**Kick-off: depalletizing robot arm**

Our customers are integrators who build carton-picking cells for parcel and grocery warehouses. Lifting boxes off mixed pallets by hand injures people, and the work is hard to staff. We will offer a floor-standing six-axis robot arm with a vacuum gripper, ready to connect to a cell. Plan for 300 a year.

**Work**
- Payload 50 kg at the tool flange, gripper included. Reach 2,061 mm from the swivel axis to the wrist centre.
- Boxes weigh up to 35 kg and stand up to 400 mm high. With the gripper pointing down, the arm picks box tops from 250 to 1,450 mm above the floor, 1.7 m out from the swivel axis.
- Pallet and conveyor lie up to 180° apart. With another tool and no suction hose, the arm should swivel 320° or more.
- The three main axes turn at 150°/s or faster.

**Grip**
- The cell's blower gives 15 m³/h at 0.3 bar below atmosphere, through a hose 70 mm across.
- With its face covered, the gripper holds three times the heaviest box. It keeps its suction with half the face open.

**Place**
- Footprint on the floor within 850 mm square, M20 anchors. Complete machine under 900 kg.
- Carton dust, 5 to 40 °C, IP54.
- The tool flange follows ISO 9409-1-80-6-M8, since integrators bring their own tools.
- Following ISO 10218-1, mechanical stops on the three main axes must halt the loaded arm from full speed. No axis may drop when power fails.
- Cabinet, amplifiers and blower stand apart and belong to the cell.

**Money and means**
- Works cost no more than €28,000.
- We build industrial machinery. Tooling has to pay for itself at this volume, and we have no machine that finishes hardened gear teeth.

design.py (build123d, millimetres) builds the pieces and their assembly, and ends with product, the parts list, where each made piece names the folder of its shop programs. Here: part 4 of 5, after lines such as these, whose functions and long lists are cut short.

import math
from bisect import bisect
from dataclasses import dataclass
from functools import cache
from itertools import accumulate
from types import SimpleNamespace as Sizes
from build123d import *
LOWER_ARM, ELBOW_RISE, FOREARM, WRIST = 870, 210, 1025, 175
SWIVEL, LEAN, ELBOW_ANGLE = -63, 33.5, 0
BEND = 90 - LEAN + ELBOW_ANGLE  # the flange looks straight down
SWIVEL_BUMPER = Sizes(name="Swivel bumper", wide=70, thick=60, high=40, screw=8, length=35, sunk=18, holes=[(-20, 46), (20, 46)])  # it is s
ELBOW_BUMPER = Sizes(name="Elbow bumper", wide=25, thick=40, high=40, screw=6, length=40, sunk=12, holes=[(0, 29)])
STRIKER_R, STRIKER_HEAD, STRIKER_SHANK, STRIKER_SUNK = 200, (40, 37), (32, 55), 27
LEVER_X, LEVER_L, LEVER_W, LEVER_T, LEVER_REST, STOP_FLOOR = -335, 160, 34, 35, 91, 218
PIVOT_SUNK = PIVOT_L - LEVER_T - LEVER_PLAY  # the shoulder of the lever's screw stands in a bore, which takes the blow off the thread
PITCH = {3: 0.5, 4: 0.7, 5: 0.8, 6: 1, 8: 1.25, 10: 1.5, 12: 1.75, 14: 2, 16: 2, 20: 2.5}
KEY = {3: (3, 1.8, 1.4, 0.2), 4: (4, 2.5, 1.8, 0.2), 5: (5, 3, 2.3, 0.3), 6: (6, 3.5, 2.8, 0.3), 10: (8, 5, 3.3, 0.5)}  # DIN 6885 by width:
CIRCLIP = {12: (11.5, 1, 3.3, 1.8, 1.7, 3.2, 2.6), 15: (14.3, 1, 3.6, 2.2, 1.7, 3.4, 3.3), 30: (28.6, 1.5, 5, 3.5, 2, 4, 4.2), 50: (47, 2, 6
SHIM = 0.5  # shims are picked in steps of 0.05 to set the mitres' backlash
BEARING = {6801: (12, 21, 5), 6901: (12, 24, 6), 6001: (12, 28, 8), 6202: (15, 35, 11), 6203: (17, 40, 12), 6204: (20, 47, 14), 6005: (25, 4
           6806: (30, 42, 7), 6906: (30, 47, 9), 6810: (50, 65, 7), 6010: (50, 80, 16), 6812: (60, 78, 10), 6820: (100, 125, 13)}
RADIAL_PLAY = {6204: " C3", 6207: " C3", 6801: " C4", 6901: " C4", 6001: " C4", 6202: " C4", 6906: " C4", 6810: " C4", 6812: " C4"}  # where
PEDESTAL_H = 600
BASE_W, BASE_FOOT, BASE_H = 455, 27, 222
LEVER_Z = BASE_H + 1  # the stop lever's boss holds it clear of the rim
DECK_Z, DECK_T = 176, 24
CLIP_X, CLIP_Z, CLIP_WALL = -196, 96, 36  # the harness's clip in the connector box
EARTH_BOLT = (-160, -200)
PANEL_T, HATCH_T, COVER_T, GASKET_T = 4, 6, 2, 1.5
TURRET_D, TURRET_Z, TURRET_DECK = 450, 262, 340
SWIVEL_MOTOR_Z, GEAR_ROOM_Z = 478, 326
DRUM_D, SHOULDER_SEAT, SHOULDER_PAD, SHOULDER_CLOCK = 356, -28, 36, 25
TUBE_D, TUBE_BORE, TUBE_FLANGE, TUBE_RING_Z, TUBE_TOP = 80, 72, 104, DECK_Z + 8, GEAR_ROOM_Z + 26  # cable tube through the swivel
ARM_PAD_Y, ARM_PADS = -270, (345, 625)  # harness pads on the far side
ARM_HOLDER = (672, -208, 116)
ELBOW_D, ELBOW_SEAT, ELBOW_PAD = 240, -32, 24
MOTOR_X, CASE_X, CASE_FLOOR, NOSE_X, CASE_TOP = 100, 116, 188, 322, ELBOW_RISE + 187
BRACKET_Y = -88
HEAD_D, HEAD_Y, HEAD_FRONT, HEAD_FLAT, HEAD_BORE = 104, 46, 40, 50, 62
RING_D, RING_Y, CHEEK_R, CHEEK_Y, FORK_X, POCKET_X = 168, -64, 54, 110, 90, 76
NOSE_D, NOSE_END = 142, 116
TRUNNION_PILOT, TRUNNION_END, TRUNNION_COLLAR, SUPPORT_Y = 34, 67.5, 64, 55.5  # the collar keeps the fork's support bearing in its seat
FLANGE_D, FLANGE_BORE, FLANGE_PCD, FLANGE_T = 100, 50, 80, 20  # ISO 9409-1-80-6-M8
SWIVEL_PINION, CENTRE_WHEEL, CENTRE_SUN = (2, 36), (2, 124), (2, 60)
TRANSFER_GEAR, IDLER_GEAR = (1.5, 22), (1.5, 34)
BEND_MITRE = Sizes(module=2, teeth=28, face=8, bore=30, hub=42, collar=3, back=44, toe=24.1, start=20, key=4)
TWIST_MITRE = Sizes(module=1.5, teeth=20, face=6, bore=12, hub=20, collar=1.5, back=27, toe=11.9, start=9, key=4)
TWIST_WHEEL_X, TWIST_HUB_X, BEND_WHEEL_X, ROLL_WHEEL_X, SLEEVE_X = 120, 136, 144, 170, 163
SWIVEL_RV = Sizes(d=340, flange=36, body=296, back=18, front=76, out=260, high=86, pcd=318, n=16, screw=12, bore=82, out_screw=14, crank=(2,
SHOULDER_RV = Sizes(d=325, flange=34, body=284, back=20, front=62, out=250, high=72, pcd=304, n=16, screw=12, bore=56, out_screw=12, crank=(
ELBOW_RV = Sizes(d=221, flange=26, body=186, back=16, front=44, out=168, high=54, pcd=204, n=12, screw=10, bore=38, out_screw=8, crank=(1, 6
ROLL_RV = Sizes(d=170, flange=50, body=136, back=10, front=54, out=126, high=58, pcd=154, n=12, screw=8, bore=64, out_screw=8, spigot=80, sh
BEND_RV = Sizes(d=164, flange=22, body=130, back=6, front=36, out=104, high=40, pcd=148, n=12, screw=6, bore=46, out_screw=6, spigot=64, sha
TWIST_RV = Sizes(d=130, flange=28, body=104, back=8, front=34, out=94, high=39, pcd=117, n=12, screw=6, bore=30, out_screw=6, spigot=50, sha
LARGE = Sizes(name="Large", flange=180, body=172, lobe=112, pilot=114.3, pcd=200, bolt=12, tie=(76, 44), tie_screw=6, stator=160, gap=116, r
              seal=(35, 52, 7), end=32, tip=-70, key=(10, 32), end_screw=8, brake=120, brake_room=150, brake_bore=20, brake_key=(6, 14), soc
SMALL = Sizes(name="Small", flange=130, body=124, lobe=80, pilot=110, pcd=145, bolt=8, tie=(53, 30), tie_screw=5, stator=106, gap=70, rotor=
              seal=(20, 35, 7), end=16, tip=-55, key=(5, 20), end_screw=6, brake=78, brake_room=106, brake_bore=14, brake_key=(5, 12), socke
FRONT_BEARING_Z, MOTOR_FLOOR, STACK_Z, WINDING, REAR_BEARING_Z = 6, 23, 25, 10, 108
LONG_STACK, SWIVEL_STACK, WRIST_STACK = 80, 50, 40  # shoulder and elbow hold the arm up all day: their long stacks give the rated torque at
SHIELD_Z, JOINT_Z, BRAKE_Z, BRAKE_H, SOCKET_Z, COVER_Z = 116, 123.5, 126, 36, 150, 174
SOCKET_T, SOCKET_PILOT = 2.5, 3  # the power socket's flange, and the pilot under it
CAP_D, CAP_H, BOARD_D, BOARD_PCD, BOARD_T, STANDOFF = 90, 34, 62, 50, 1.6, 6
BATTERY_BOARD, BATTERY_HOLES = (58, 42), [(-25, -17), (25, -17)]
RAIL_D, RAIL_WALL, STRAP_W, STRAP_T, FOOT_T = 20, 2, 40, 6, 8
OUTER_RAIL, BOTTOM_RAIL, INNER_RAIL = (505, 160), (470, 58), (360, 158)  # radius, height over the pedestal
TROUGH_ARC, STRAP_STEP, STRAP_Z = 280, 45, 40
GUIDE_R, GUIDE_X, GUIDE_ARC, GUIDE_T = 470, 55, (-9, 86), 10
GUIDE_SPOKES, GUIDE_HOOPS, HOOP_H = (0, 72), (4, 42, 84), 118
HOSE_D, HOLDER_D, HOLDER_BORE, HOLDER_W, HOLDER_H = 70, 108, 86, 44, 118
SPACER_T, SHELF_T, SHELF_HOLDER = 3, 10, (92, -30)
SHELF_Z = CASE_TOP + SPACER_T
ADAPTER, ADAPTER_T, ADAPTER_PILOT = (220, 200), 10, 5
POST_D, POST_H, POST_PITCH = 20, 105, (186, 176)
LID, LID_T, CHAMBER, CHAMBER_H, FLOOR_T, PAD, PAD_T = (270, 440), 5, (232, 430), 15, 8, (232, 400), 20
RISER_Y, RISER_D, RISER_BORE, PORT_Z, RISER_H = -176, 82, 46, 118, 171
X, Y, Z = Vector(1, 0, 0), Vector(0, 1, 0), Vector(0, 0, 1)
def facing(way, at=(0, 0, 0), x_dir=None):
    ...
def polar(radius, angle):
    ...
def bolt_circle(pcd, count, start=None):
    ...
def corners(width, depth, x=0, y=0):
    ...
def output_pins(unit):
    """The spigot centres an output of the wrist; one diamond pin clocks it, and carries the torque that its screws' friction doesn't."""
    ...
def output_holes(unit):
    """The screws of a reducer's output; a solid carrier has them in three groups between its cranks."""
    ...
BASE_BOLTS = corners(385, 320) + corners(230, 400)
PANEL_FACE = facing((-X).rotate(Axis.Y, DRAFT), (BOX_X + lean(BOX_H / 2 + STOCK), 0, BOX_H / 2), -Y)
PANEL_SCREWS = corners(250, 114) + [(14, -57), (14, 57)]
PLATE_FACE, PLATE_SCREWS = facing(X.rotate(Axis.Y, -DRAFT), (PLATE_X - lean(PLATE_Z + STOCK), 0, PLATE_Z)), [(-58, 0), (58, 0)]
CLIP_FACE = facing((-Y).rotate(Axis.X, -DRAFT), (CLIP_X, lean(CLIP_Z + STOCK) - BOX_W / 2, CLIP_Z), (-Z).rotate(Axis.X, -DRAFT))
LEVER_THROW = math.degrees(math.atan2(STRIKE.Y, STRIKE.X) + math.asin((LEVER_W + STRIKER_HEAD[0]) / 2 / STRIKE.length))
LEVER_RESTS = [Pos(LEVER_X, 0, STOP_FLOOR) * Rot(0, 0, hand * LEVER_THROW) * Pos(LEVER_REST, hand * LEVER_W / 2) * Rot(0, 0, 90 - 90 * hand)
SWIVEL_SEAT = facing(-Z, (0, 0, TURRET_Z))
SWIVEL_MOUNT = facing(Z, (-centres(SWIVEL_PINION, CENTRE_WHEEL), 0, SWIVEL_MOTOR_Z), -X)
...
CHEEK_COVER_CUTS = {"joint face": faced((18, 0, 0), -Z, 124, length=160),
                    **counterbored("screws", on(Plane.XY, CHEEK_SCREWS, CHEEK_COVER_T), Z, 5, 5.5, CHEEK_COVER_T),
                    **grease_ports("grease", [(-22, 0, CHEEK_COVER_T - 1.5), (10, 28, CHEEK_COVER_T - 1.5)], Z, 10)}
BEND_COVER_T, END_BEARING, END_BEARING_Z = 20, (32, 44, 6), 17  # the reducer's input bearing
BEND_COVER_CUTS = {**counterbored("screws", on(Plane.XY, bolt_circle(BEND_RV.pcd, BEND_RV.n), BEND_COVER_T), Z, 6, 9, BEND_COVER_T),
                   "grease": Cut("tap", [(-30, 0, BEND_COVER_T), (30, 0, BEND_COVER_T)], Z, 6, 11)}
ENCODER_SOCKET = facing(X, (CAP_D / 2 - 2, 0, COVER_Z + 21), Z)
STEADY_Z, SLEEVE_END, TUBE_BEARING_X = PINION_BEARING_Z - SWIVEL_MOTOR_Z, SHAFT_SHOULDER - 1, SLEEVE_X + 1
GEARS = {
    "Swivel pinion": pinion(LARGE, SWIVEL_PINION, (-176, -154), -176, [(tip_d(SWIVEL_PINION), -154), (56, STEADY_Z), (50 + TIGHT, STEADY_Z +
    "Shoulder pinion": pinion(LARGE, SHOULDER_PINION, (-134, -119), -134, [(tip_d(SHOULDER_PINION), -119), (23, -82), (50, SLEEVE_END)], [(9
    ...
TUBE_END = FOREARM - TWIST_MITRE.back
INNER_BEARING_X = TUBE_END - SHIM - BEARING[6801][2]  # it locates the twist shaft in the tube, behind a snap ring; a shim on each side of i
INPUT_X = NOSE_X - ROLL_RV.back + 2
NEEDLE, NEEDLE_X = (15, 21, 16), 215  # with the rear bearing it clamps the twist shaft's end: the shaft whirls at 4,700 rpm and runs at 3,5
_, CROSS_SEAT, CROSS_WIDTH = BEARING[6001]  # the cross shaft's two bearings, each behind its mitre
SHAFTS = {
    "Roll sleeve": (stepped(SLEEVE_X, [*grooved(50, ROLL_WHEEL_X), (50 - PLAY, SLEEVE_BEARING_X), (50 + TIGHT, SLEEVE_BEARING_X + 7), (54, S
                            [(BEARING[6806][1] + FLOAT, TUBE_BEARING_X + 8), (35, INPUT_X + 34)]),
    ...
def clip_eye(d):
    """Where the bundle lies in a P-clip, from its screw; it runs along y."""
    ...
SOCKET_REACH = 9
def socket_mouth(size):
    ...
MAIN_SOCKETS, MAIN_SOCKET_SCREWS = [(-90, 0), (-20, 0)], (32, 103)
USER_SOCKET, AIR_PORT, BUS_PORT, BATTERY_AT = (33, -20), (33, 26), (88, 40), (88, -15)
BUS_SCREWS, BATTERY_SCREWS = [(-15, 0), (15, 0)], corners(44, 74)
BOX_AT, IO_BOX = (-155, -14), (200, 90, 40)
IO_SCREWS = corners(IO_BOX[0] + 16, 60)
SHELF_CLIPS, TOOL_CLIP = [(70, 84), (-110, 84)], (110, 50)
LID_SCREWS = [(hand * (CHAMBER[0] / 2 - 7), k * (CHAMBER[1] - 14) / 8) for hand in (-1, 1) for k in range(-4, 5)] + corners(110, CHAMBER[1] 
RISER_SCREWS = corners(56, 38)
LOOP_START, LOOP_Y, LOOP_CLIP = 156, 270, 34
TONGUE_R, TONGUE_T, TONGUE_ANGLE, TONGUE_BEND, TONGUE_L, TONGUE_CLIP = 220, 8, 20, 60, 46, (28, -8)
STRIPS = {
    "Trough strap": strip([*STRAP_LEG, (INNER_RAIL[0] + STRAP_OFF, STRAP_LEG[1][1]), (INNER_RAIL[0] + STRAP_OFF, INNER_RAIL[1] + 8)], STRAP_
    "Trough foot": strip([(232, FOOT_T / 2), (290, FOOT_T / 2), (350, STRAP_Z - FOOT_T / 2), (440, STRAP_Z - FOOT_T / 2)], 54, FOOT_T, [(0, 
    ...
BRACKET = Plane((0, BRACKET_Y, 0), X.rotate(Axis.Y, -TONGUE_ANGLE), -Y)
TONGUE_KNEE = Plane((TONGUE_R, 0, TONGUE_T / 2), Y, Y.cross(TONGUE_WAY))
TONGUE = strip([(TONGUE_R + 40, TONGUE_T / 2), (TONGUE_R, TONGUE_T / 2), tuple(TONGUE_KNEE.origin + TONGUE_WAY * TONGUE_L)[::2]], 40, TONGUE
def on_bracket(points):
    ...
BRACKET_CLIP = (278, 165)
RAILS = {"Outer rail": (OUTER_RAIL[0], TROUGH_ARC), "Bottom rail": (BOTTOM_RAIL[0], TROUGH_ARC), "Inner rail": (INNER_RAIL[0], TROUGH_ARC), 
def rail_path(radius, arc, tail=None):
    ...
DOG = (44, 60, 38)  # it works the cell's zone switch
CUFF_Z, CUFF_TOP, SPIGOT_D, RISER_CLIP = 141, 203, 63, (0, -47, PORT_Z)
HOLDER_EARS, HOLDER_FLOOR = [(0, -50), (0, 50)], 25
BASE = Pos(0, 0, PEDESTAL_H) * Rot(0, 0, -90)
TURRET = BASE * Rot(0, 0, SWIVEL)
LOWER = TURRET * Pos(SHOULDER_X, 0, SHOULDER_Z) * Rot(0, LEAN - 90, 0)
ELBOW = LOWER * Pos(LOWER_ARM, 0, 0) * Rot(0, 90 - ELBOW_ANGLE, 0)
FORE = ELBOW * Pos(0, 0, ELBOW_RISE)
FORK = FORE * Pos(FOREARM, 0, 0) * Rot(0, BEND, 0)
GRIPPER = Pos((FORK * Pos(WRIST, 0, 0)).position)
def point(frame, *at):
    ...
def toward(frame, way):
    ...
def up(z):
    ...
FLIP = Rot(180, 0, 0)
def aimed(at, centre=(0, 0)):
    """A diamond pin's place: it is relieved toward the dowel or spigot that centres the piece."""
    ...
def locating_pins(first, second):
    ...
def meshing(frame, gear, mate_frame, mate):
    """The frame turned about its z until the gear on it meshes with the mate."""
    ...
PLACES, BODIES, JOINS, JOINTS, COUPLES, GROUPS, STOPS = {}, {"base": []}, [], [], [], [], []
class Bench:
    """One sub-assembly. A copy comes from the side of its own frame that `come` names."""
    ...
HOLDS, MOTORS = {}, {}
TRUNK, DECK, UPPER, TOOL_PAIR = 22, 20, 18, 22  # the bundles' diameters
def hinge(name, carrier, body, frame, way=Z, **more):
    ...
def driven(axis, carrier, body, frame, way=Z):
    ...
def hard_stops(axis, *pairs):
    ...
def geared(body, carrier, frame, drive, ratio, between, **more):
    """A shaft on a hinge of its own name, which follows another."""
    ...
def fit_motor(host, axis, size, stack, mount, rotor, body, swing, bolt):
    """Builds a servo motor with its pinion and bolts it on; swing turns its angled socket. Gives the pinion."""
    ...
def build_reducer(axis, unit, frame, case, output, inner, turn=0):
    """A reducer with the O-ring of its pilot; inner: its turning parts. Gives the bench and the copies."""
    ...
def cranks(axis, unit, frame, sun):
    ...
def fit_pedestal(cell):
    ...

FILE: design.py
def fit_swivel(cell):
    """Turret, reducer and base are bolted together from below, and then set on the pedestal."""
    bench, seat = Bench("swivel"), TURRET * SWIVEL_SEAT.location
    turret = bench.put("Turret", TURRET, "turret")
    bench.put("Seal 80", TURRET * up(GEAR_ROOM_Z + 24) * FLIP, "turret", press=turret)
    bench.put("Striker", seat * Pos(STRIKER_R, 0), "turret", travel=80)
    bench.screws(10, 80, seat * up(STRIKER_HEAD[1] - STRIKER_SUNK), [(STRIKER_R, 0)], "turret")
    inner = cranks("swivel", SWIVEL_RV, seat * Rot(0, 0, SWIVEL), seat)
    unit, names = build_reducer("swivel", SWIVEL_RV, seat, "turret", "base", [("centre gear", seat, "centre gear"), *inner], SWIVEL)
    unit.bearing(6820, TURRET * up(GEAR_ROOM_Z), "turret", "centre gear", Z, None, names[3])  # with the reducer's carrier on the press table
    bench.take(unit, seat)
    bench.screws(12, 55, seat * up(SWIVEL_RV.flange), bolt_circle(SWIVEL_RV.pcd, SWIVEL_RV.n), "turret")
    tube = Bench("cable tube set")
    steel = tube.put("Cable tube", BASE, "base")
    tube.put("Cable liner", BASE, "base", press=steel)
    tube.put(f"O-ring {SWIVEL_RV.bore}", BASE * up(TUBE_RING_Z), "base")
    bench.take(tube, BASE, -Z)
    foot, pivot = Bench("base set"), BASE * Pos(LEVER_X, 0, LEVER_Z)
    base = foot.put("Base", BASE, "base")
    rests = foot.bumpers(SWIVEL_BUMPER, [BASE * rest for rest in LEVER_RESTS], "base")
    lever = foot.put("Stop lever", pivot, "stop lever")
    foot.put("Shoulder screw", pivot * up(-PIVOT_SUNK), "base", travel=120)
    hinge("stop lever", "base", "stop lever", pivot * up(LEVER_T / 2), range=[-LEVER_THROW, LEVER_THROW])
    STOPS.extend({"joint": "stop lever", "at": hand * LEVER_THROW, "between": [lever, rest]} for hand, rest in zip((-1, 1), rests))
    bench.take(foot, BASE, -Z)
    bench.screws(14, 45, BASE * up(DECK_Z - DECK_T) * FLIP, output_holes(SWIVEL_RV), "base")
    cell.take(bench, BASE)
    for side in (1, -1):
        bolts = [p for p in BASE_BOLTS if side * p[1] > 0]
        cell.together([("Washer M20", BASE * Pos(*p, BASE_FOOT), "base") for p in bolts], Z, 30)
        cell.sideways(BASE, Y * side * 250)
        cell.screws(20, 50, BASE * up(BASE_FOOT + 3), bolts, "base")
        cell.sideways(BASE, Y * side * 250)
    mount = TURRET * SWIVEL_MOUNT.location
    rotor = meshing(mount, SWIVEL_PINION, seat, CENTRE_WHEEL)
    drive = fit_motor(cell, "swivel", LARGE, SWIVEL_STACK, mount, rotor, "turret", 180, 35)
    driven("swivel", "base", "turret", TURRET)
    geared("centre gear", "turret", TURRET * up(GEAR_ROOM_Z), "swivel", -SWIVEL_RV.ratio, [names[3], names[1]], unit=True)
    geared("swivel rotor", "turret", rotor, "centre gear", -CENTRE_WHEEL[1] / SWIVEL_PINION[1], [drive, names[3]])
    for (_, place, body), name in zip(inner, names[4:]):
        geared(body, "base", place, "swivel", (1 - SWIVEL_RV.ratio) * CENTRE_SUN[1] / SWIVEL_RV.crank[1], [name, names[0]], unit=True)
    cell.grease(TURRET, TURRET_CUTS["swivel grease"], "turret")
    cell.put("Swivel dog", TURRET * DOG_FACE.location, "turret")
    cell.screws(8, 35, TURRET * DOG_FACE.location * up(DOG[2] - 14), DOG_SCREWS, "turret")
    hard_stops("shoulder", *[["Lower arm-1", cell.put("Stop buffer", TURRET * place, "turret", travel=20)] for place in (Pos(BUFFER_AT), HORN_FACE.location)])


def fit_main_drive(bench, axis, unit, seat, mount, body, size, stack, screw, bolt):
    """The reducer and the motor of the shoulder or the elbow; the carrier goes with the lower arm."""
    inner = cranks(axis, unit, LOWER * ARM_HUBS[axis][0].location * FLIP * up(-unit.high), mount)
    along = (seat.inverse() * LOWER * ARM_HUBS[axis][0].location * Pos(X)).position
    built, names = build_reducer(axis, unit, seat, body, "lower arm", inner, math.degrees(math.atan2(along.Y, along.X)))
    bench.take(built, seat)
    bench.screws(unit.screw, screw, seat * up(unit.flange), bolt_circle(unit.pcd, unit.n), body)
    drive = fit_motor(bench, axis, size, stack, mount, mount, body, 180 if axis == "shoulder" else -90, bolt)
    for (_, place, crank), name in zip(inner, names[3:]):
        geared(crank, "lower arm", place * FLIP, axis, (1 - unit.ratio) * unit.sun[1] / unit.crank[1], [name, names[axis == "shoulder"]], unit=True)
    geared(axis + " rotor", body, mount, inner[0][2], unit.ratio / COUPLES[-1]["ratio"], [drive, names[3]])


def fit_hub(cell, axis, length):
    hub, unit, floor, _ = ARM_HUBS[axis]
    cell.screws(unit.out_screw, length, LOWER * hub.location * up(-floor) * FLIP, output_holes(unit), "lower arm")
    cell.grease(LOWER, ARM_CUTS[axis + " grease"], "lower arm")


def fit_arm(cell):
    driven("shoulder", "turret", "lower arm", LOWER * Pos(0, SHOULDER_SEAT - 30, 0), Y)
    fit_main_drive(cell, "shoulder", SHOULDER_RV, TURRET * SHOULDER_FACE.location, TURRET * SHOULDER_MOUNT.location, "turret", LARGE, LONG_STACK, 50, 35)
    cell.grease(TURRET, TURRET_CUTS["shoulder grease"], "turret")
    cell.put("Lower arm", LOWER, "lower arm", -Y)
    fit_hub(cell, "shoulder", 45)
    driven("elbow", "lower arm", "elbow", ELBOW * Pos(0, ELBOW_SEAT - 20, 0), -Y)
    bench = Bench("elbow housing")
    housing = bench.put("Elbow housing", ELBOW, "elbow")
    bench.bearing(6810, FORE * ALONG.location * up(SLEEVE_BEARING_X), "elbow", "roll sleeve", -Z, housing)
    bench.put("Snap ring 65", FORE * ALONG.location * up(SLEEVE_BEARING_X) * FLIP, "elbow", travel=20, snap=housing)
    for room in ("elbow", "case", "roll"):
        bench.grease(ELBOW, ELBOW_CUTS[room + " grease"], "elbow")
    fit_main_drive(bench, "elbow", ELBOW_RV, ELBOW * ELBOW_FACE.location, ELBOW * ELBOW_MOUNT.location, "elbow", SMALL, LONG_STACK, 45, 30)
    hard_stops("elbow", *[["Lower arm-1", name] for name in bench.bumpers(ELBOW_BUMPER, [ELBOW * RIM_FACE.location * seat for seat in BUMPER_SEATS], "elbow")])
    cell.take(bench, ELBOW, Y, 400)
    fit_hub(cell, "elbow", 35)


def fit_forearm(cell):
    """The forearm with its reducer, the two long shafts, the gears behind them and the three wrist motors."""
    line = FORE * ALONG.location
    seat, keyways = line * up(NOSE_X), {name: cuts for name, (_, cuts) in SHAFTS.items()}
    bench, names = build_reducer("roll", ROLL_RV, seat, "elbow", "forearm", [("input", seat, "roll sleeve")])
    forearm = bench.put("Forearm", FORE, "forearm", X)
    bench.screws(8, 80, line * up(INPUT_X) * FLIP, output_holes(ROLL_RV), "forearm")
    drive = Bench("roll sleeve set")
    sleeve = drive.put("Roll sleeve", line, "roll sleeve")
    drive.key(line, keyways["Roll sleeve"]["reducer keyway"], "roll sleeve", sleeve)
    bench.take(drive, line, -Z)
    cell.take(bench, line)
    JOINS.append(["Bearing 6810 inner-1", sleeve, "press"])
    cell.screws(8, 65, seat * up(ROLL_RV.flange), bolt_circle(ROLL_RV.pcd, ROLL_RV.n), "elbow")
    driven("roll", "elbow", "forearm", seat)
    geared("roll sleeve", "elbow", seat, "roll", -ROLL_RV.ratio, [names[3], names[1]], unit=True)

    shafts, apex = Bench("long shafts"), line * up(FOREARM) * FLIP
    tube = shafts.put("Bend tube", line, "bend tube")
    for k in range(2):
        shafts.bearing(6906, line * up(NECK_BEARING_X + k * BEARING[6906][2]), "forearm", "bend tube", Z, forearm, tube)
    shafts.key(line, keyways["Bend tube"]["mitre keyway"], "bend tube", tube)
    shafts.put("Needle bearing", line * up(NEEDLE_X), "bend tube", -Z, 110, press=tube)
    core = Bench("twist shaft set")
    inner = core.put("Twist shaft", line, "twist shaft")
    core.put("Shim 12", line * up(INNER_BEARING_X - SHIM), "twist shaft")
    core.bearing(6801, line * up(INNER_BEARING_X), "bend tube", "twist shaft", Z, tube, inner)
    core.put("Shim 12", line * up(TUBE_END - SHIM), "twist shaft")
    core.key(line, keyways["Twist shaft"]["mitre keyway"], "twist shaft", inner)
    shafts.take(core, line, Z, 950)
    shafts.put("Snap ring 21", line * up(TUBE_END - SHIM), "bend tube", travel=30, snap=tube)
    cell.put("Shim 47", line * up(NECK_BEARING_X - SHIM), "forearm")
    cell.take(shafts, line, Z, 1000)
    cell.put("Shim 47", line * up(NECK_X), "forearm")
    cell.put("Bore circlip 47", line * up(NECK_X + SHIM), "forearm", travel=100, snap=forearm)
    for piece, gear, body, shaft in (("Bend mitre gear", BEND_MITRE, "bend tube", tube), ("Twist mitre gear", TWIST_MITRE, "twist shaft", inner)):
        cell.put(piece, apex, body, -Z)
        cell.retain(gear, apex, body, shaft)
    cell.put("End cap", line * up(FOREARM + HEAD_FRONT - 7), "forearm", press=forearm)
    cell.grease(FORE, FOREARM_CUTS["grease"], "forearm")

    wheels = {}
    for axis, piece, shaft, x, d in (("roll", "Roll sleeve", sleeve, ROLL_WHEEL_X, 50), ("bend", "Bend tube", tube, BEND_WHEEL_X, 30), ("twist", "Twist shaft", inner, TWIST_WHEEL_X, 15)):
        if axis == "bend":
            cell.bearing(6806, line * up(TUBE_BEARING_X), "roll sleeve", "bend tube", -Z, None, tube)
        if axis == "twist":
            cell.put(f"Circlip {d}", line * up(TWIST_HUB_X), piece.lower(), -Z, 40, snap=shaft)
        cell.key(line, keyways[piece]["wheel keyway"], piece.lower(), shaft)
        wheels[axis] = piece.lower(), cell.put(axis.title() + " wheel", line, piece.lower(), -Z)
        cell.put(f"Circlip {d}", line * up(x) * FLIP, piece.lower(), snap=shaft)
    for piece, place in locating_pins(*CASE_DOWELS):
        cell.put(piece, line * up(CASE_X - 6) * place, "elbow", -Z, press="Elbow housing-1")
    cell.bearing(6901, line * up(CASE_X - 6), "elbow", "twist shaft", -Z, None, inner)
    cell.put("Motor plate", ELBOW, "elbow", -X, 30)
    cell.screws(6, 20, line * up(MOTOR_X + 7) * Rot(0, 180, 0), CASE_SCREWS, "elbow")
    for axis, (body, name) in wheels.items():
        mount, small, large = ELBOW * WRIST_MOUNTS[axis].location, GEARS[axis.title() + " pinion"].gear, GEARS[axis.title() + " wheel"].gear
        rotor = meshing(mount, small, line, large)
        geared(axis + " rotor", "elbow", rotor * FLIP, body, -large[1] / small[1], [fit_motor(cell, axis, SMALL, WRIST_STACK, mount, rotor, "elbow", 0, 30), name])


def fit_wrist(cell):
    across, along = FORK * ACROSS.location, FORK * ALONG.location
    head = FORE * HEAD_AXIS.location
    bench = Bench("fork")
    fork = bench.put("Wrist fork", FORK, "wrist")
    bench.put("Seal 60", across * up(SUPPORT_Y - 8.5), "wrist", press=fork)
    for piece, place in locating_pins(*NOSE_DOWELS):
        bench.put(piece, along * up(FORK_X + 6) * place * FLIP, "wrist", -Z, press=fork)
    cell.take(bench, FORK, X)

    seat, apex, keyways = FORK * BEND_FACE.location, head * FLIP, SHAFTS["Bend stub"][1]
    unit, names = build_reducer("bend", BEND_RV, seat, "wrist", "forearm", [("input", seat * Rot(0, 0, -BEND), "bend stub"), ("bearing", seat * up(-END_BEARING_Z), "wrist")], -BEND)
    drive = Bench("bend stub set")
    stub = drive.put("Bend stub", apex, "bend stub", press=names[3])
    for cut in keyways.values():
        drive.key(apex, cut, "bend stub", stub)
    mitre = drive.put("Bend mitre gear", apex, "bend stub", -Z)
    drive.retain(BEND_MITRE, apex, "bend stub", stub)
    unit.take(drive, head)
    for at in output_pins(BEND_RV):  # its lands bear in the steel of the output
        cell.put("Diamond pin 8x20", head * up(-HEAD_Y - 8) * aimed(at), "forearm", -Z, press="Forearm-1")
    cell.take(unit, head, -Z)
    cell.screws(6, 55, apex * up(HEAD_Y + BEND_RV.high + BEND_RV.back - 2), output_holes(BEND_RV), "forearm")
    cell.put("Bend cover", seat * FLIP, "wrist")
    cell.screws(6, 45, seat * FLIP * up(BEND_COVER_T - 9), bolt_circle(BEND_RV.pcd, BEND_RV.n), "wrist")
    cell.grease(seat * FLIP, BEND_COVER_CUTS["grease"], "wrist")
    driven("bend", "forearm", "wrist", across)
    geared("bend stub", "forearm", apex * up(HEAD_Y), "bend", -BEND_RV.ratio - 1, names[3:], unit=True)
    geared("bend tube", "forearm", FORE * ALONG.location * up(NECK_X), "bend stub", 1, ["Bend mitre gear-1", mitre])

    cartridge, far = Bench("trunnion set"), TRANSFER_Y - TWIST_MITRE.back
    trunnion = cartridge.put("Trunnion", head, "forearm")
    cartridge.bearing(6812, across * up(SUPPORT_Y), "wrist", "forearm", -Z, fork, trunnion)  # a sleeve on its outer ring later presses the set into the fork
    spindle = Bench("cross shaft set")
    cross = spindle.put("Cross shaft", head, "cross shaft")
    spindle.bearing(6001, head * up(TWIST_MITRE.back), "forearm", "cross shaft", -Z, trunnion, cross)
    cartridge.take(spindle, head, -Z)
    cartridge.bearing(6001, head * up(far - CROSS_WIDTH), "forearm", "cross shaft", Z, trunnion, cross)  # a sleeve presses both rings, with the shaft's end and the trunnion on a stepped anvil
    for cut in SHAFTS["Cross shaft"][1].values():
        cartridge.key(head, cut, "cross shaft", cross)
    mitres = []
    for place in (head, head * up(TRANSFER_Y) * FLIP):
        mitres.append(cartridge.put("Twist mitre gear", place, "cross shaft", -Z))
        cartridge.retain(TWIST_MITRE, place, "cross shaft", cross)
    cell.take(cartridge, head)
    cell.screws(5, 25, head * up(TRUNNION_END - 6), TRUNNION_SCREWS, "forearm")

    transfer = along * Pos(TRANSFER_Y, 0) * Rot(0, 0, -BEND)
    idler = meshing(along * Pos(IDLER_Y, 0), IDLER_GEAR, transfer, TRANSFER_GEAR)
    last = meshing(along, TRANSFER_GEAR, idler, IDLER_GEAR)
    shaft = Bench("transfer set")
    pinion_shaft = shaft.put("Transfer shaft", transfer, "transfer shaft")
    shaft.bearing(6202, transfer * up(TRANSFER_BEARING_X), "wrist", "transfer shaft", -Z, fork, pinion_shaft)
    shaft.bearing(6901, transfer * up(FORK_X), "wrist", "transfer shaft", Z, None, pinion_shaft)
    shaft.put("Shim ring", transfer * up(TWIST_MITRE.back), "transfer shaft", -Z)
    shaft.key(transfer, GEARS["Transfer shaft"].cuts["keyway"], "transfer shaft", pinion_shaft)
    mitre = shaft.put("Twist mitre gear", transfer, "transfer shaft", -Z)
    shaft.retain(TWIST_MITRE, transfer, "transfer shaft", pinion_shaft)
    cell.take(shaft, along)
    middle = Bench("idler set")
    idler_gear = middle.put("Idler gear", idler, "idler")
    middle.bearing(6901, idler * up(POCKET_X - 6), "wrist", "idler", -Z, fork, idler_gear)
    middle.bearing(6901, idler * up(FORK_X), "wrist", "idler", Z, None, idler_gear)
    cell.take(middle, along)
    cell.put("Wrist nose", FORK, "wrist", X)
    cell.screws(8, 20, along * up(NOSE_END - 18), NOSE_SCREWS, "wrist")
    cell.put("Cheek cover", across * up(CHEEK_Y), "wrist")
    cell.screws(5, 12, across * up(CHEEK_Y + CHEEK_COVER_T - 5.5), CHEEK_SCREWS, "wrist")
    cell.grease(across * up(CHEEK_Y), CHEEK_COVER_CUTS["grease"], "wrist")

    seat, flange = along * up(NOSE_END), GRIPPER * FLIP * up(-FLANGE_T)
    ahead = (seat.inverse() * flange * Pos(X)).position
    unit, names = build_reducer("twist", TWIST_RV, seat, "wrist", "flange", [("input", last * up(NOSE_END), "twist input")], math.degrees(math.atan2(ahead.Y, ahead.X)))
    drive = Bench("twist input set")
    stem = drive.put("Twist input gear", last, "twist input", press=names[3])
    drive.key(last, GEARS["Twist input gear"].cuts["keyway"], "twist input", stem)
    unit.take(drive, along, -Z)
    for at in output_pins(TWIST_RV):
        unit.put("Diamond pin 8x20", flange * up(8) * aimed(at) * FLIP, "flange", -Z, press=names[1])
    cell.take(unit, along)
    cell.screws(6, 40, seat * up(TWIST_RV.flange), bolt_circle(TWIST_RV.pcd, TWIST_RV.n), "wrist")
    cell.grease(FORK, FORK_CUTS["grease inlet"], "wrist", FORK_CUTS["grease outlet"])
    cell.put("Tool flange", flange, "flange")
    cell.screws(6, 20, flange * up(FLANGE_T - 10), output_holes(TWIST_RV), "flange")
    driven("twist", "wrist", "flange", seat)
    geared("twist input", "wrist", seat, "twist", -TWIST_RV.ratio, [names[3], names[1]], unit=True)
    geared("idler", "wrist", idler * up(FORK_X), "twist input", -TRANSFER_GEAR[1] / IDLER_GEAR[1], [idler_gear, stem])
    geared("transfer shaft", "wrist", transfer * up(FORK_X), "idler", -IDLER_GEAR[1] / TRANSFER_GEAR[1], [pinion_shaft, idler_gear])
    geared("cross shaft", "forearm", head * up(HEAD_Y), "transfer shaft", 1, [mitres[1], mitre])
    geared("twist shaft", "forearm", FORE * ALONG.location * up(TUBE_END), "cross shaft", 1, ["Twist mitre gear-1", mitres[0]])


PANEL = BASE * PANEL_FACE.location * up(GASKET_T + PANEL_T)
IO_PLACE = ELBOW * Pos(*BOX_AT, SHELF_Z + SHELF_T)


def fit_electrics(cell):
    """The brackets; then the harness is laid and its clips are closed; last the panel and the battery hatch, which are wired while they stand off the base."""
    cell.put("Earth washer", BASE * Pos(*EARTH_BOLT, BASE_FOOT), "base", travel=20)
    cell.screws(8, 12, BASE * up(BASE_FOOT + 1.6), [EARTH_BOLT], "base")
    cell.put("Type plate", BASE * PLATE_FACE.location, "base")
    cell.screws(4, 8, BASE * PLATE_FACE.location * up(COVER_T), PLATE_SCREWS, "base")
    cell.put("Panel gasket", BASE * PANEL_FACE.location, "base")
    bracket = TURRET * Pos(LOOP_X, 0, TURRET_DECK) * Rot(0, 0, -90)
    cell.put("Loop bracket", bracket, "turret", travel=30)
    cell.screws(8, 16, TURRET * up(TURRET_DECK + 4), LOOP_SCREWS, "turret")
    cell.put("Elbow bracket", ELBOW * BRACKET.location, "elbow")
    cell.screws(8, 20, ELBOW * BRACKET.location * up(TONGUE.thick), on_bracket(BRACKET_SCREWS), "elbow")
    cell.put("Shelf spacer", ELBOW * up(CASE_TOP), "elbow")
    shelf = Bench("shelf")
    shelf.put("Elbow shelf", ELBOW * up(SHELF_Z), "elbow")
    shelf.clip(None, TOOL_PAIR, TOOL_CLIPS["elbow"], "elbow")
    shelf.put("Valve box", IO_PLACE, "elbow")
    shelf.screws(5, 10, IO_PLACE * up(4), IO_SCREWS, "elbow")
    cell.take(shelf, ELBOW)
    cell.screws(8, 30, ELBOW * up(SHELF_Z + SHELF_T), SHELF_SCREWS, "elbow")

    cell.clip("base", TRUNK, BASE * CLIP_FACE.location * up(-CLIP_WALL) * FLIP, "base", wall=CLIP_WALL)
    cell.clip("trunk", TRUNK, TURRET * facing(Y, TRUNK_CLIP, -X).location, "turret")
    for (name, place), d in zip(DECK_CLIPS.items(), (DECK, UPPER)):
        cell.clip(name, d, TURRET * place, "turret")
    cell.clip("loop", UPPER, bracket * facing(X, (LOOP_Y + 2, 0, LOOP_CLIP + 2), Z).location * Rot(0, 0, 36), "turret", 4)
    for name, at in zip(("arm foot", "arm head"), ARM_CLIPS):
        cell.clip(name, UPPER, LOWER * facing(-Y, at, -Z).location, "lower arm")
    cell.clip("tongue", UPPER, ELBOW * BRACKET.location * TONGUE_KNEE.location * Pos(*TONGUE_CLIP[::-1], TONGUE_T / 2), "elbow", TONGUE_T)
    cell.clip("nose", UPPER, ELBOW * facing(-Y, (BRACKET_CLIP[0], BRACKET_Y - TONGUE_T, BRACKET_CLIP[1])).location, "elbow", TONGUE_T)
    for name, at in zip(("shelf front", "shelf rear"), SHELF_CLIPS):
        cell.clip(name, UPPER, ELBOW * facing(-Z, (*at, SHELF_Z), Y).location, "elbow", wall=SHELF_T)
    duct = LOWER * facing(-Y, (sum(ARM_PADS) / 2, ARM_PAD_Y, 0), Z).location
    cell.put("Harness duct", duct, "lower arm")
    cell.screws(5, 10, duct * up(2), corners(94, 260), "lower arm")

    panel = Bench("panel")
    panel.put("Connector panel", PANEL * up(-PANEL_T), "base")
    for at in MAIN_SOCKETS:
        panel.put("Main socket", PANEL * Pos(*at), "base")
        panel.screws(4, 8, PANEL * Pos(*at, 4), corners(*MAIN_SOCKET_SCREWS), "base")
    for piece, thread, at in (("User socket", 25, USER_SOCKET), ("Air port", 20, AIR_PORT)):
        panel.put(piece, PANEL * Pos(*at), "base")
        panel.put(f"Lock nut M{thread}", PANEL * Pos(*at, -PANEL_T) * FLIP, "base")
    panel.put("Fieldbus gasket", PANEL * Pos(*BUS_PORT), "base")
    panel.put("Fieldbus cover", PANEL * Pos(*BUS_PORT, GASKET_T), "base")
    panel.screws(4, 8, PANEL * Pos(*BUS_PORT, GASKET_T + COVER_T), BUS_SCREWS, "base")
    cell.take(panel, PANEL, travel=100)
    cell.screws(6, 14, PANEL, PANEL_SCREWS, "base")
    cell.put("Battery gasket", PANEL * Pos(*BATTERY_AT), "base")
    battery, hatch = Bench("battery"), PANEL * Pos(*BATTERY_AT, GASKET_T)
    inside = hatch * Rot(0, 0, 90) * FLIP
    battery.put("Battery cover", hatch, "base")
    battery.together([("Standoff", inside * Pos(*p), "base") for p in BATTERY_HOLES])
    battery.put("Battery board", inside * up(STANDOFF), "base")
    battery.screws(3, 6, inside * up(STANDOFF + BOARD_T), BATTERY_HOLES, "base")
    cell.take(battery, PANEL, travel=100)
    cell.screws(4, 12, hatch * up(HATCH_T), BATTERY_SCREWS, "base")


LID_Z = -ADAPTER_T - POST_H - LID_T
FLOOR_Z = LID_Z - CHAMBER_H - 2 * GASKET_T - FLOOR_T
RISER_PLACE = GRIPPER * Pos(0, RISER_Y, LID_Z + LID_T + GASKET_T)
TOOL_CLIPS = {"elbow": ELBOW * facing(Z, (*TOOL_CLIP, SHELF_Z + SHELF_T), -Y).location, "flange": RISER_PLACE * facing(-Y, RISER_CLIP).location}
HOLDERS = {"lower arm": LOWER * Pos(ARM_HOLDER) * up(HOLDER_H), "elbow": ELBOW * Pos(*SHELF_HOLDER, SHELF_Z + SHELF_T + HOLDER_H)}


def fit_guides(cell):
    trough = Bench("trough")
    rails = [trough.put("Bottom rail", BASE * up(BOTTOM_RAIL[1]) * Rot(0, 0, -TROUGH_ARC / 2), "base")]
    straps = {k: trough.put("Trough strap", BASE * Rot(0, 0, k * STRAP_STEP), "base", weld=rails) for k in range(-3, 4)}
    for piece, (_, z) in (("Outer rail", OUTER_RAIL), ("Inner rail", INNER_RAIL)):
        trough.put(piece, BASE * up(z) * Rot(0, 0, -TROUGH_ARC / 2), "base", -Z, weld=list(straps.values()))
    for k in (-2, 0, 2):
        trough.put("Trough foot", BASE * Rot(0, 0, k * STRAP_STEP), "base", -Z, weld=straps[k])
    cell.take(trough, BASE, X, 800)
    for k in (-2, 0, 2):
        cell.screws(8, 20, BASE * Rot(0, 0, k * STRAP_STEP) * up(FOOT_T), [(247, -13), (247, 13)], "base")
        cell.sideways(BASE * Rot(0, 0, k * STRAP_STEP), Vector(90, 0, 200))
    guide, centre = Bench("guide"), TURRET * Pos(GUIDE_X, 0, TURRET_DECK + GUIDE_T)
    frame = guide.put("Guide frame", TURRET * up(TURRET_DECK), "turret")
    guide.put("Guide tab", TURRET * LUG_FACE.location, "turret", -Y, weld=frame)
    guide.put("Guide side tab", TURRET * SIDE_TAB.location, "turret", -Y, weld=frame)
    bow = guide.put("Guide rail", centre * up(RAIL_D / 2) * Rot(0, 0, GUIDE_ARC[0]), "turret", weld=frame)
    for angle in GUIDE_HOOPS:
        guide.put("Guide hoop", centre * Rot(0, 0, angle), "turret", weld=bow)
    cell.take(guide, TURRET, Y, 400)
    cell.screws(8, 20, TURRET * up(TURRET_DECK + GUIDE_T), GUIDE_SCREWS, "turret")
    cell.screws(8, 25, TURRET * LUG_FACE.location * up(GUIDE_T), LUG_SCREWS, "turret")
    cell.screws(8, 25, TURRET * SIDE_TAB.location * up(GUIDE_T), SIDE_TAB_SCREWS, "turret")
    for piece, shape in RAILS.items():
        path = rail_path(*shape)
        for along, hand in ((0, -1), (1, 1)):
            mouth = PLACES[piece][0] * Plane(path @ along, z_dir=(path % along) * hand).location
            cell.put("Rail plug", mouth, "turret" if piece == "Guide rail" else "base", travel=20, press=piece + "-1")
    for (body, place), length in zip(HOLDERS.items(), (40, 35)):
        cell.put("Holder saddle", place, body)
        cell.screws(10, length, place * up(HOLDER_FLOOR - HOLDER_H), [(0, 0)], body)
        cell.put("Hose trumpet", place, body)
        cell.put("Holder cap", place, body)
        cell.screws(5, 30, place * up(18), HOLDER_EARS, body)

def fit_gripper(cell):
    cell.put("Dowel 8x20", GRIPPER * Pos(FLANGE_PCD / 2, 0, -6), "flange", -Z, press="Tool flange-1")
    cell.put("Gripper adapter", GRIPPER * up(-ADAPTER_T), "flange", -Z)
    cell.screws(8, 20, GRIPPER * up(-ADAPTER_T) * FLIP, bolt_circle(FLANGE_PCD, 6), "flange")
    bench, lid = Bench("gripper"), GRIPPER * up(LID_Z)
    bench.put("Chamber lid", lid, "flange")
    bench.together([("Gripper post", lid * Pos(*p, LID_T), "flange") for p in corners(*POST_PITCH)])
    bench.screws(8, 20, lid * FLIP, corners(*POST_PITCH), "flange")
    bench.put("Riser gasket", RISER_PLACE * up(-GASKET_T), "flange")
    riser = bench.put("Hose riser", RISER_PLACE, "flange")
    bench.screws(5, 14, lid * Pos(0, RISER_Y) * FLIP, RISER_SCREWS, "flange")
    for piece, z in (("Chamber gasket", LID_Z - GASKET_T), ("Chamber frame", LID_Z - GASKET_T - CHAMBER_H), ("Chamber gasket", FLOOR_Z + FLOOR_T)):
        bench.put(piece, GRIPPER * up(z), "flange", -Z)
    floor = bench.put("Restrictor plate", GRIPPER * up(FLOOR_Z), "flange", -Z)
    bench.screws(5, 30, lid * up(LID_T), LID_SCREWS, "flange")
    bench.put("Foam pad", GRIPPER * up(FLOOR_Z - PAD_T), "flange", -Z, glue=floor)
    for piece, way in (("Vent valve", X), ("Vacuum sensor", -X)):
        bench.put(piece, RISER_PLACE * facing(way, way * 47 + Z * PORT_Z).location, "flange")
    bench.clip(None, TOOL_PAIR, TOOL_CLIPS["flange"], "flange")
    cuff = bench.put("Hose cuff", RISER_PLACE, "flange", press=riser)
    for z in (CUFF_Z + 8, RISER_H + 14):
        bench.put("Band clamp", RISER_PLACE * up(z), "flange", clamp=cuff)
    cell.take(bench, GRIPPER, -Z, 300)
    cell.screws(8, 30, GRIPPER * up(ADAPTER_PILOT), corners(*POST_PITCH), "flange")


CELL = Bench("cell")
for fit in (fit_pedestal, fit_swivel, fit_arm, fit_forearm, fit_wrist, fit_electrics, fit_guides, fit_gripper):
    fit(CELL)


# ---- Wiring. The controller stands in a cabinet of its own, and its cables end at the base's panel
# Rails:
#   400 V three-phase from six servo amplifiers, Main socket-1; the cabinet's stop circuit cuts them. Rated and peak amps, and back EMF at the axis's top speed:
#     swivel 12 and 30 A, 346 V; shoulder 16 and 40 A, 371 V, both on 40 A contacts; elbow 6.5 and 16 A, 369 V; each wrist motor 4 and 10 A, 289 V, on 16 A contacts.
#   24 V from the cabinet's brake outputs, Main socket-1: a pair for each brake, 0.85 A for the large and 0.42 A for the small; they close when it falls.
#   5 V 0.2 A and RS-485 from the cabinet, Main socket-2, in three twisted pairs to each encoder; each screen is clamped in that socket's earthed housing and in its M12 plug's shell.
#   3 V from the battery board's two cells keeps the turn counters: a pair for each encoder runs to its VBAT and GND contacts in Main socket-2, twin crimps for 2 x 0.14 mm2.
#   24 V 1 A and signals from the cell's I/O, User socket, to the valve box; two tool cables go on to the vent valve and the vacuum switch.
#   Earth: a wire to each motor's socket, and the bolt on the base's foot. The robot's air line ends at the valve box, where it is spare.
# Motors and brakes have loose fine-stranded cores in a sleeve, which bear the swivel's twist; the stiffest cable among them, 4.7 across, bears 430 degrees a metre.
AXES = dict(swivel="S", shoulder="L", elbow="U", roll="R", bend="B", twist="T")
PHASES = dict.fromkeys(AXES, (0.75, 4)) | dict(swivel=(2.5, 12), shoulder=(4, 16), elbow=(1.5, 6.5))  # mm2, amps
ENCODER_NETS, ENCODER_COLOURS, ENCODER_HEADER = ("+5V", "DATA-", "GND", "DATA+", "VBAT"), ("brown", "white", "blue", "black", "grey"), (10, 0)
USER_CORES = [("+24V", "brown", 1), ("VACUUM", "white", 0.01), ("0V", "blue", 1), ("VENT", "black", 0.01), ("USER_PE", "green-yellow", 0)]  # both in the order of an A-coded M12, IEC 61076-2-101
BATTERY_PAIR = {"VBAT": "red", "GND": "black"}


def encoder_nets(axis):
    return [net.replace("DATA", AXES[axis] + "_DATA") for net in ENCODER_NETS]


def motor_wires(axis):
    """Net, wire and amps for each pin of a motor's power socket, whose leading earth contact is the third."""
    (size, amps), brake = PHASES[axis], 0.85 if MOTORS[axis].size is LARGE else 0.42
    return [(f"{AXES[axis]}_{net}", f"{mm2} mm2 PTFE flex 600 V {colour}", load) for net, mm2, colour, load in (
        ("U", size, "red", amps), ("V", size, "white", amps), ("PE", size, "green-yellow", 0), ("BRAKE+", 0.34, "yellow", brake), ("BRAKE-", 0.34, "black", brake), ("W", size, "blue", amps))]


def end(copy, by, frame, at=(0, 0, 0), out=Z, row=Y, **more):
    return {"on": copy, "by": by, "at": point(frame, at), "out": toward(frame, out), "row": toward(frame, row), **more}


def breakout(frame, at, along):
    return {"at": point(frame, at), "along": toward(frame, Vector(along).normalized())}


def run(start, length, frame, points, finish, cover="sleeve"):
    return {"via": [start, length, *[point(frame, p) for p in points], finish]} | ({"cover": cover} if cover else {})


def panel_end(copy, by, at, depth, **more):
    return end("Connector panel-1", by, PANEL, (*at, -depth), -Z, drawn=copy, **more)


def arm_harness():
    ends = {"power": panel_end("Main socket-1", "heavy-duty 40", MAIN_SOCKETS[0], 14, amps=40, keyed="coding pins"),
            "encoders": panel_end("Main socket-2", "heavy-duty 40", MAIN_SOCKETS[1], 14, amps=10, keyed="coding pins"),
            "battery": {"board": "Battery board-1", "ref": "J1"},
            "user": panel_end("User socket-1", "M23 24", USER_SOCKET, 12, fitted_in_place=True),
            "air": end("Air port-1", "fitting", PANEL, (*AIR_PORT, -16), -Z),
            "box": end("Valve box-1", "M12 5", IO_PLACE, (-85, 0, 0), -Z),
            "box air": end("Valve box-1", "fitting", IO_PLACE, (-55, 0, 0), -Z)}
    wires = []
    cables = [{"kind": "5x0.34 PTFE robot cable", "from": "user", "to": "box", "cores": [[net, str(k), str(k), colour, amps] for k, (net, colour, amps) in enumerate(USER_CORES, 1)]},
              {"kind": "black PU hose 8x5", "d": 8, "from": "air", "to": "box air"}]
    for n, axis in enumerate(AXES):
        motor = MOTORS[axis]
        ends[axis + " power"] = end(motor.power, motor.size.connector, motor.outlet, socket_mouth(motor.size), X, keyed="label " + AXES[axis])
        ends[axis + " encoder"] = end(motor.signal, "M12 5", motor.mount * ENCODER_SOCKET.location, (0, 0, 14), keyed="label " + AXES[axis])
        wires += [[net, f"power.{6 * n + k}", f"{axis} power.{k}", core, amps] for k, (net, core, amps) in enumerate(motor_wires(axis), 1)]
        wires += [[net, f"battery.{2 * n + k}", f"encoders.{5 * n + ENCODER_NETS.index(net) + 1}", "0.14 mm2 " + colour, 0.01] for k, (net, colour) in enumerate(BATTERY_PAIR.items(), 1)]
        cables.append({"kind": "3x2x0.14 screened robot cable", "from": "encoders", "to": axis + " encoder",
                       "cores": [[net, str(5 * n + k), str(k), colour, 0.03] for k, (net, colour) in enumerate(zip(encoder_nets(axis), ENCODER_COLOURS), 1)]})
    forks = {"base fork": breakout(BASE, (CLIP_X - 40, -87, 74), X), "shoulder fork": breakout(TURRET, (-22, 140, 560), -Z), "swivel fork": breakout(TURRET, (-216, 97, 356), (-2, -3, 0)),
             "shelf fork": breakout(ELBOW, (-155, 104, 381), -X), "elbow fork": breakout(ELBOW, (-229, 106, 289), -Z)}
    runs = [run("power", 275, BASE, [(-300, 40, 60), (-300, -34, 60)], "base fork"),  # these tails let the panel come 70 mm off, and the hatch 100
            run("encoders", 245, BASE, [(-322, 30, 92), (-286, 0, 98), (-284, -50, 90)], "base fork"),
            run("user", 245, BASE, [(-335, 0, 36), (-300, 28, 33), (-272, -20, 36)], "base fork", None),
            run("air", 240, BASE, [(-322, -34, 104), (-290, -10, 150), (-268, -30, 140), (-276, -66, 100)], "base fork", None),
            run("encoders", 230, BASE, [(-345, 0, 50), (-335, -50, 36), (-325, -95, 40), (-335, -100, 58)], "battery", "twisted"),
            run("base fork", 40, BASE, [], "base"),
            run("base", 920, BASE, [(-100, -90, 60), (-10, -95, 35), (35, -50, 45), (12, -8, 100), (0, 0, 170), (0, 4, 360)], "trunk"),
            run("trunk", 195, TURRET, [(-6, 54, 624), (-13, 90, 638), (-20, 126, 620)], "shoulder fork"),
            run("shoulder fork", 250, TURRET, [(-18, 128, 515), (-8, 85, 498), (14, 55, 520), (32, 58, 552)], "shoulder power"),
            run("shoulder fork", 300, TURRET, [(-20, 165, 515), (-25, 215, 515), (-18, 231, 570), (15, 231, 596)], "shoulder encoder", None),
            run("shoulder fork", 275, TURRET, [(-28, 158, 470), (-45, 165, 400), (-85, 148, 358)], "near deck"),
            run("near deck", 100, TURRET, [], "swivel fork"),
            run("swivel fork", 255, TURRET, [(-262, 52, 378), (-290, 36, 430), (-284, 32, 480)], "swivel power"),
            run("swivel fork", 425, TURRET, [(-268, 36, 378), (-300, 4, 460), (-300, 0, 630)], "swivel encoder", None),
            run("swivel fork", 280, TURRET, [(-243, 15, 356), (-218, -52, 356), (-175, -92, 356)], "far deck"),
            run("far deck", 255, TURRET, [(-136, -180, 358), (-156, -236, 345), (-125, -283, 350)], "loop"),
            run("loop", 610, LOWER, [(0, -290, 0)], "arm foot"),
            run("arm foot", 302, LOWER, [], "arm head"),
            run("arm head", 620, ELBOW, [(0, -300, -120), (40, -380, 0), (140, -345, 60), (172, -230, 70)], "tongue", "grey sleeve"),
            run("tongue", 146, ELBOW, [(255, -107, 108)], "nose", "grey sleeve"),
            run("nose", 525, ELBOW, [(290, -106, 260), (255, -66, 338), (235, 40, 352), (170, 112, 368)], "shelf front", "grey sleeve"),
            run("shelf front", 182, ELBOW, [], "shelf rear"),
            run("shelf rear", 45, ELBOW, [], "shelf fork"),
            run("shelf fork", 185, ELBOW, [(-205, 85, 378), (-205, 55, 360), (-165, 70, 354)], "roll power"),
            run("shelf fork", 265, ELBOW, [(-200, 135, 378), (-170, 175, 350), (-110, 160, 334)], "roll encoder", None),
            run("shelf fork", 270, ELBOW, [(-250, 85, 360), (-262, 35, 315), (-248, -5, 325)], "box", None),
            run("shelf fork", 255, ELBOW, [(-232, 75, 368), (-228, 30, 335), (-212, -8, 350)], "box air", None),
            run("shelf fork", 140, ELBOW, [(-208, 104, 356)], "elbow fork"),
            run("elbow fork", 320, ELBOW, [(-229, 55, 228), (-215, -50, 245), (-175, -87, 277)], "twist power"),
            run("elbow fork", 335, ELBOW, [(-210, 70, 240), (-170, 0, 285), (-125, -58, 345)], "twist encoder", None),
            run("elbow fork", 155, ELBOW, [(-212, 120, 240), (-170, 143, 223)], "bend power"),
            run("elbow fork", 280, ELBOW, [(-215, 145, 215), (-160, 205, 201), (-110, 205, 201)], "bend encoder", None),
            run("elbow fork", 325, ELBOW, [(-200, 130, 190), (-100, 170, 130)], "elbow power"),
            run("elbow fork", 372, ELBOW, [(-195, 150, 140), (-150, 212, 20)], "elbow encoder", None)]
    return {"name": "Arm", "after": "@shelf", "ends": ends, "holds": HOLDS | forks, "runs": runs, "wires": wires, "cables": cables}


def encoder_tail(axis):
    motor = MOTORS[axis]
    return {"name": axis.title() + " encoder tail", "after": motor.board,
            "ends": {"board": {"board": motor.board, "ref": "J1"}, "socket": end(motor.signal, "lead", motor.mount * ENCODER_SOCKET.location, (0, 0, -SOCKET_REACH), -Z, pitch=1.2)},
            "runs": [run("board", 85, motor.mount * up(ENCODER_SOCKET.origin.Z + 2), [(-2, 3), (-6, 16), (8, 21), (22, 5)], "socket", None)],
            "wires": [[net, f"board.{k}", f"socket.{k}", "AWG28 PTFE " + colour, 0.03] for k, (net, colour) in enumerate(zip(ENCODER_NETS, ENCODER_COLOURS), 1)]}


def motor_leads(axis):
    """From the windings, the frame and the brake's coil to the back of the power socket. They are threaded through the cover's lead hole while it is held clear of the brake,
    and the socket is wired outside; the spare length then goes back as a loop beside the brake, and the socket's flange is screwed down without a turn."""
    motor = MOTORS[axis]
    size, mount = motor.size, motor.mount
    sources = ["windings.1", "windings.2", "windings.4", "brake.1", "brake.2", "windings.3"]
    gap = (size.brake + size.brake_room) / 4
    beside = lambda start, *places: [(*polar(gap, start + math.degrees(along / gap)), z) for along, z in places]
    return {"name": axis.title() + " motor leads", "after": motor.brake,
            "ends": {"windings": end(motor.windings, "lead", mount, (*polar(size.leads, -45), STACK_Z + motor.stack + WINDING), row=X.rotate(Axis.Z, 45)),
                     "brake": end(motor.brake, "solder", mount * Rot(0, 0, 20), (size.brake / 2, 0, SOCKET_Z - 5), X, Z),
                     "socket": end(motor.cover, size.connector, motor.outlet, (0, 0, -SOCKET_PILOT), -Z, drawn=motor.power, fitted_in_place=True, keyed="label " + AXES[axis])},
            "runs": [run("windings", (250 if size is LARGE else 240) - motor.stack, mount,
                         [(*polar(size.leads, -45), BRAKE_Z)] + beside(-45, (-14, 137), (-50, 137), (-62, 149), (-50, 161), (-20, 160), (4, 154)), "socket", None),
                     run("brake", size.leads + 90, mount, beside(20, (12, 145), (40, 145), (48, 152), (40, 160), (0, 160), (-20, 156)), "socket", None)],
            "wires": [[net, source, f"socket.{k}", core, amps] for k, (source, (net, core, amps)) in enumerate(zip(sources, motor_wires(axis)), 1)]}


HARNESSES = [arm_harness(), *map(encoder_tail, AXES), *map(motor_leads, AXES)]


def draped(d, finish, *stretches):
    """A hose or cable that hangs free, through stretches of (body, frame, points)."""
    way = [(body, Vector(point(frame, p))) for body, frame, points in stretches for p in points]
    heading = lambda k: (way[min(k + 1, len(way) - 1)][1] - way[max(k - 1, 0)][1]).normalized()
    return {"d": d, "finish": finish, "through": [[body, list(at), list(heading(k))] for k, (body, at) in enumerate(way)]}


def round_swivel(*places):
    return [(*polar(radius, angle), z) for radius, angle, z in places]


def tool_cable(side, tail):
    """From the valve box along the hose to the gripper, through a clip at each end."""
    eye = Pos(clip_eye(TOOL_PAIR) + X * 5.5 * side)
    return draped(10, "black rubber", ("elbow", IO_PLACE * Pos(IO_BOX[0] / 2, 24 - 10 * side, 20), [(0, 0, 0), (40, 2, 0)]), ("elbow", TOOL_CLIPS["elbow"] * eye, [(0, -20, 0), (0, 0, 0), (0, 20, 0)]),
                  ("elbow", FORE * Pos(0, 0, 5 * side), [(236, 30, 214), (355, 4, 300), (589, 10, 368)]),
                  ("elbow", FORE * Pos(4 * side, 0, 3 * side), [(745, 30, 386), (874, 75, 334), (964, 140, 188)]), ("flange", RISER_PLACE, [(32 + 5 * side, -42, 320)]),
                  ("flange", TOOL_CLIPS["flange"] * eye, [(0, 20, 0), (0, 0, 0), (0, -20, 0)]), ("flange", RISER_PLACE, tail))


# The joints have the bare robot's ranges. With the gripper on, the cell's controller holds them to swivel +-100, roll +-30, bend +-30 and twist +-90 about this pose:
# the 1.25 m of hose and tool cable between elbow holder and riser reach so far, and the swivel draws its 0.75 m through the lower guide from slack on the floor
# It also holds the shoulder to 125 forward of upright, which keeps the lower arm off the trough's outer rail
# To let go, the blower's own valve shuts off the suction and the vent valve lets air in
CABLES = [draped(HOSE_D, "#e8d3b5 corrugated plastic",
                 ("base", BASE, round_swivel((820, -190, 35 - PEDESTAL_H), (620, -188, 75 - PEDESTAL_H), (520, -182, -270), (490, -170, -20), (440, -150, 76), (420, -128, 80), (420, -100, 80), (420, -66, 84))),  # to the blower
                 ("turret", TURRET, round_swivel((420, 25, 150), (420, 35, 285), (440, 22, 400), (465, 2, 412), (455, -28, 400), (425, -70, 405), (400, -108, 460))
                  + [(-182, -245, 645), (-146, -215, 794)]),
                 ("lower arm", HOLDERS["lower arm"], [(-455, -2, 116), (-240, 0, 28), (-50, 0, 0), (0, 0, 0), (60, 0, 0), (300, 10, 12)]),
                 ("elbow", ELBOW, [(-322, -170, 300), (-262, -130, 428), (-180, -86, 490)]),
                 ("elbow", HOLDERS["elbow"], [(-70, 0, 0), (0, 0, 0), (70, 0, 2)]),
                 ("elbow", FORE, [(344, -28, 359), (573, -15, 414), (747, 10, 431), (903, 60, 372), (1005, 120, 216)]),
                 ("flange", RISER_PLACE, [(0, 0, RISER_H + 40), (0, 0, RISER_H)])),
          tool_cable(1, [(42, -66, 72), (70, -62, 80), (74, -42, 114), (74, -18, PORT_Z)]),
          tool_cable(-1, [(-14, -62, 48), (-62, -54, 14), (-102, -44, 44), (-110, -30, 104), (-111, -6, PORT_Z)])]


# ---- What each piece is
BLUE, BLACK = "#0c4aa6 paint", "black paint"
IRON, DUCTILE, CAST_ALU, ALU, SHEET_ALU = "cast iron", "ductile iron", "aluminium A356", "aluminium 6061-T6", "aluminium 5052-H32"
MILD, C45, ALLOY, GEAR_STEEL, RUBBER, ACETAL = "mild steel S235", "steel C45", "alloy steel 42CrMo4", "case-hardening steel 16MnCr5", "rubber NBR", "acetal (POM)"
MADE = [
    (IRON, BLUE, ["Base"]),
    (DUCTILE, BLUE, ["Turret", "Lower arm"]),
    (CAST_ALU, BLUE, ["Elbow housing", "Forearm", "Wrist fork", "Wrist nose", "Cheek cover"]),
    (ALU, BLUE, ["Bend cover"]),
    (CAST_ALU, BLACK, [f"{frame} {piece}" for frame in ("Large", "Small") for piece in ("motor housing", "motor shield", "brake cover")] + ["Encoder cap", "Motor plate"]),
    (C45, "steel", ["Large motor shaft", "Small motor shaft", "Trunnion", "Cable tube"]),
    (C45, "blackened steel", ["Tool flange"]),
    (ALLOY, "steel", ["Roll sleeve", "Bend tube", "Twist shaft", "Bend stub", "Cross shaft"]),
    (GEAR_STEEL, "steel", list(GEARS)),
    ("FR4", "green", ["Encoder board", "Battery board"]),
    (MILD, BLACK, ["Pedestal foot", "Pedestal top", "Pedestal wall", "Guide frame", "Guide tab", "Shelf spacer", "Elbow shelf", "Elbow bracket", *STRIPS, *RAILS]),
    (MILD, BLUE, ["Connector panel", "Battery cover", "Fieldbus cover"]),
    (MILD, "zinc steel", ["Swivel dog"]),
    (SHEET_ALU, "aluminium", ["Type plate"]),
    (ALU, "aluminium", ["Chamber lid", "Chamber frame", "Restrictor plate", "Gripper post", "Magnet carrier"]),
    (ALU, "black anodised", ["Gripper adapter", "Hose riser"]),
    (RUBBER, "black rubber", ["Panel gasket", "Battery gasket", "Fieldbus gasket", "Chamber gasket", "Riser gasket"]),
    ("foam", "#1f6b38 foam", ["Foam pad"]),
    (MILD, BLACK, ["Guide side tab"]),
    (ALLOY, BLACK, ["Stop lever"]),
    (ALLOY, "blackened steel", ["Striker"]),
    (ACETAL, "black plastic", ["Cable liner"]),
]
PIECES = {name: {"folder": name.lower().replace(" ", "_"), "material": material, "finish": finish} for material, finish, names in MADE for name in names}


def buy(name, what, material=None, finish=None, grams=None, **more):
    PIECES[name] = {"bought": what} | ({"material": material, "finish": finish, "grams": grams} if material else {}) | more


def thread(male, d, z0, z1, at=(0, 0), pitch=None):
    return {"male": male, "d": d, "pitch": pitch or PITCH[d], "from": [*at, z0], "to": [*at, z1]}


for name in PLACES:
    kind, _, size = name.partition(" ")
    if kind == "Screw":
        buy(name, "ISO4762 " + size)
    elif kind == "Dowel":
        d, length = map(int, size.split("x"))
        buy(name, f"hardened dowel pin {d} m6 x {length}, steel, ISO 8734", "hardened steel, 60 HRC", "ground steel", round(d * d * length * 0.0062, 1))
    elif kind == "Key":
        width, length = map(int, size.split("x"))
        buy(name, f"parallel key DIN6885 A {width} x {KEY[width][0]} x {length}, steel C45", C45, "bright steel", round(width * KEY[width][0] * length * 0.0073, 1))
for number, (bore, d, width) in BEARING.items():
    for side, share in (("outer", 0.65), ("inner", 0.35)):
        if bore <= 25 and number not in RADIAL_PLAY:
            buy(f"Bearing {number} {side}", f"BEARING {number}")
        else:
            buy(f"Bearing {number} {side}", f"ball bearing {number}-2RS{RADIAL_PLAY.get(number, '')}, {bore} x {d} x {width}", "bearing steel", "ground steel", round(share * (d * d - bore * bore) * width * 0.0043))
for shaft, d, width in (LARGE.seal, SMALL.seal, (60, 75, 8), (80, 100, 10)):
    buy(f"Seal {shaft}", f"rotary shaft seal {shaft} x {d} x {width}, type A, fkm", "rubber FKM", "black rubber", round(shaft * 0.5))
for shaft, (groove, thick, *_) in CIRCLIP.items():
    buy(f"Circlip {shaft}", f"shaft circlip DIN 471 {shaft} x {thick}, groove {groove} x {thick + 0.1:g}", "spring steel", "blackened spring steel", round(shaft * shaft / 250, 1))
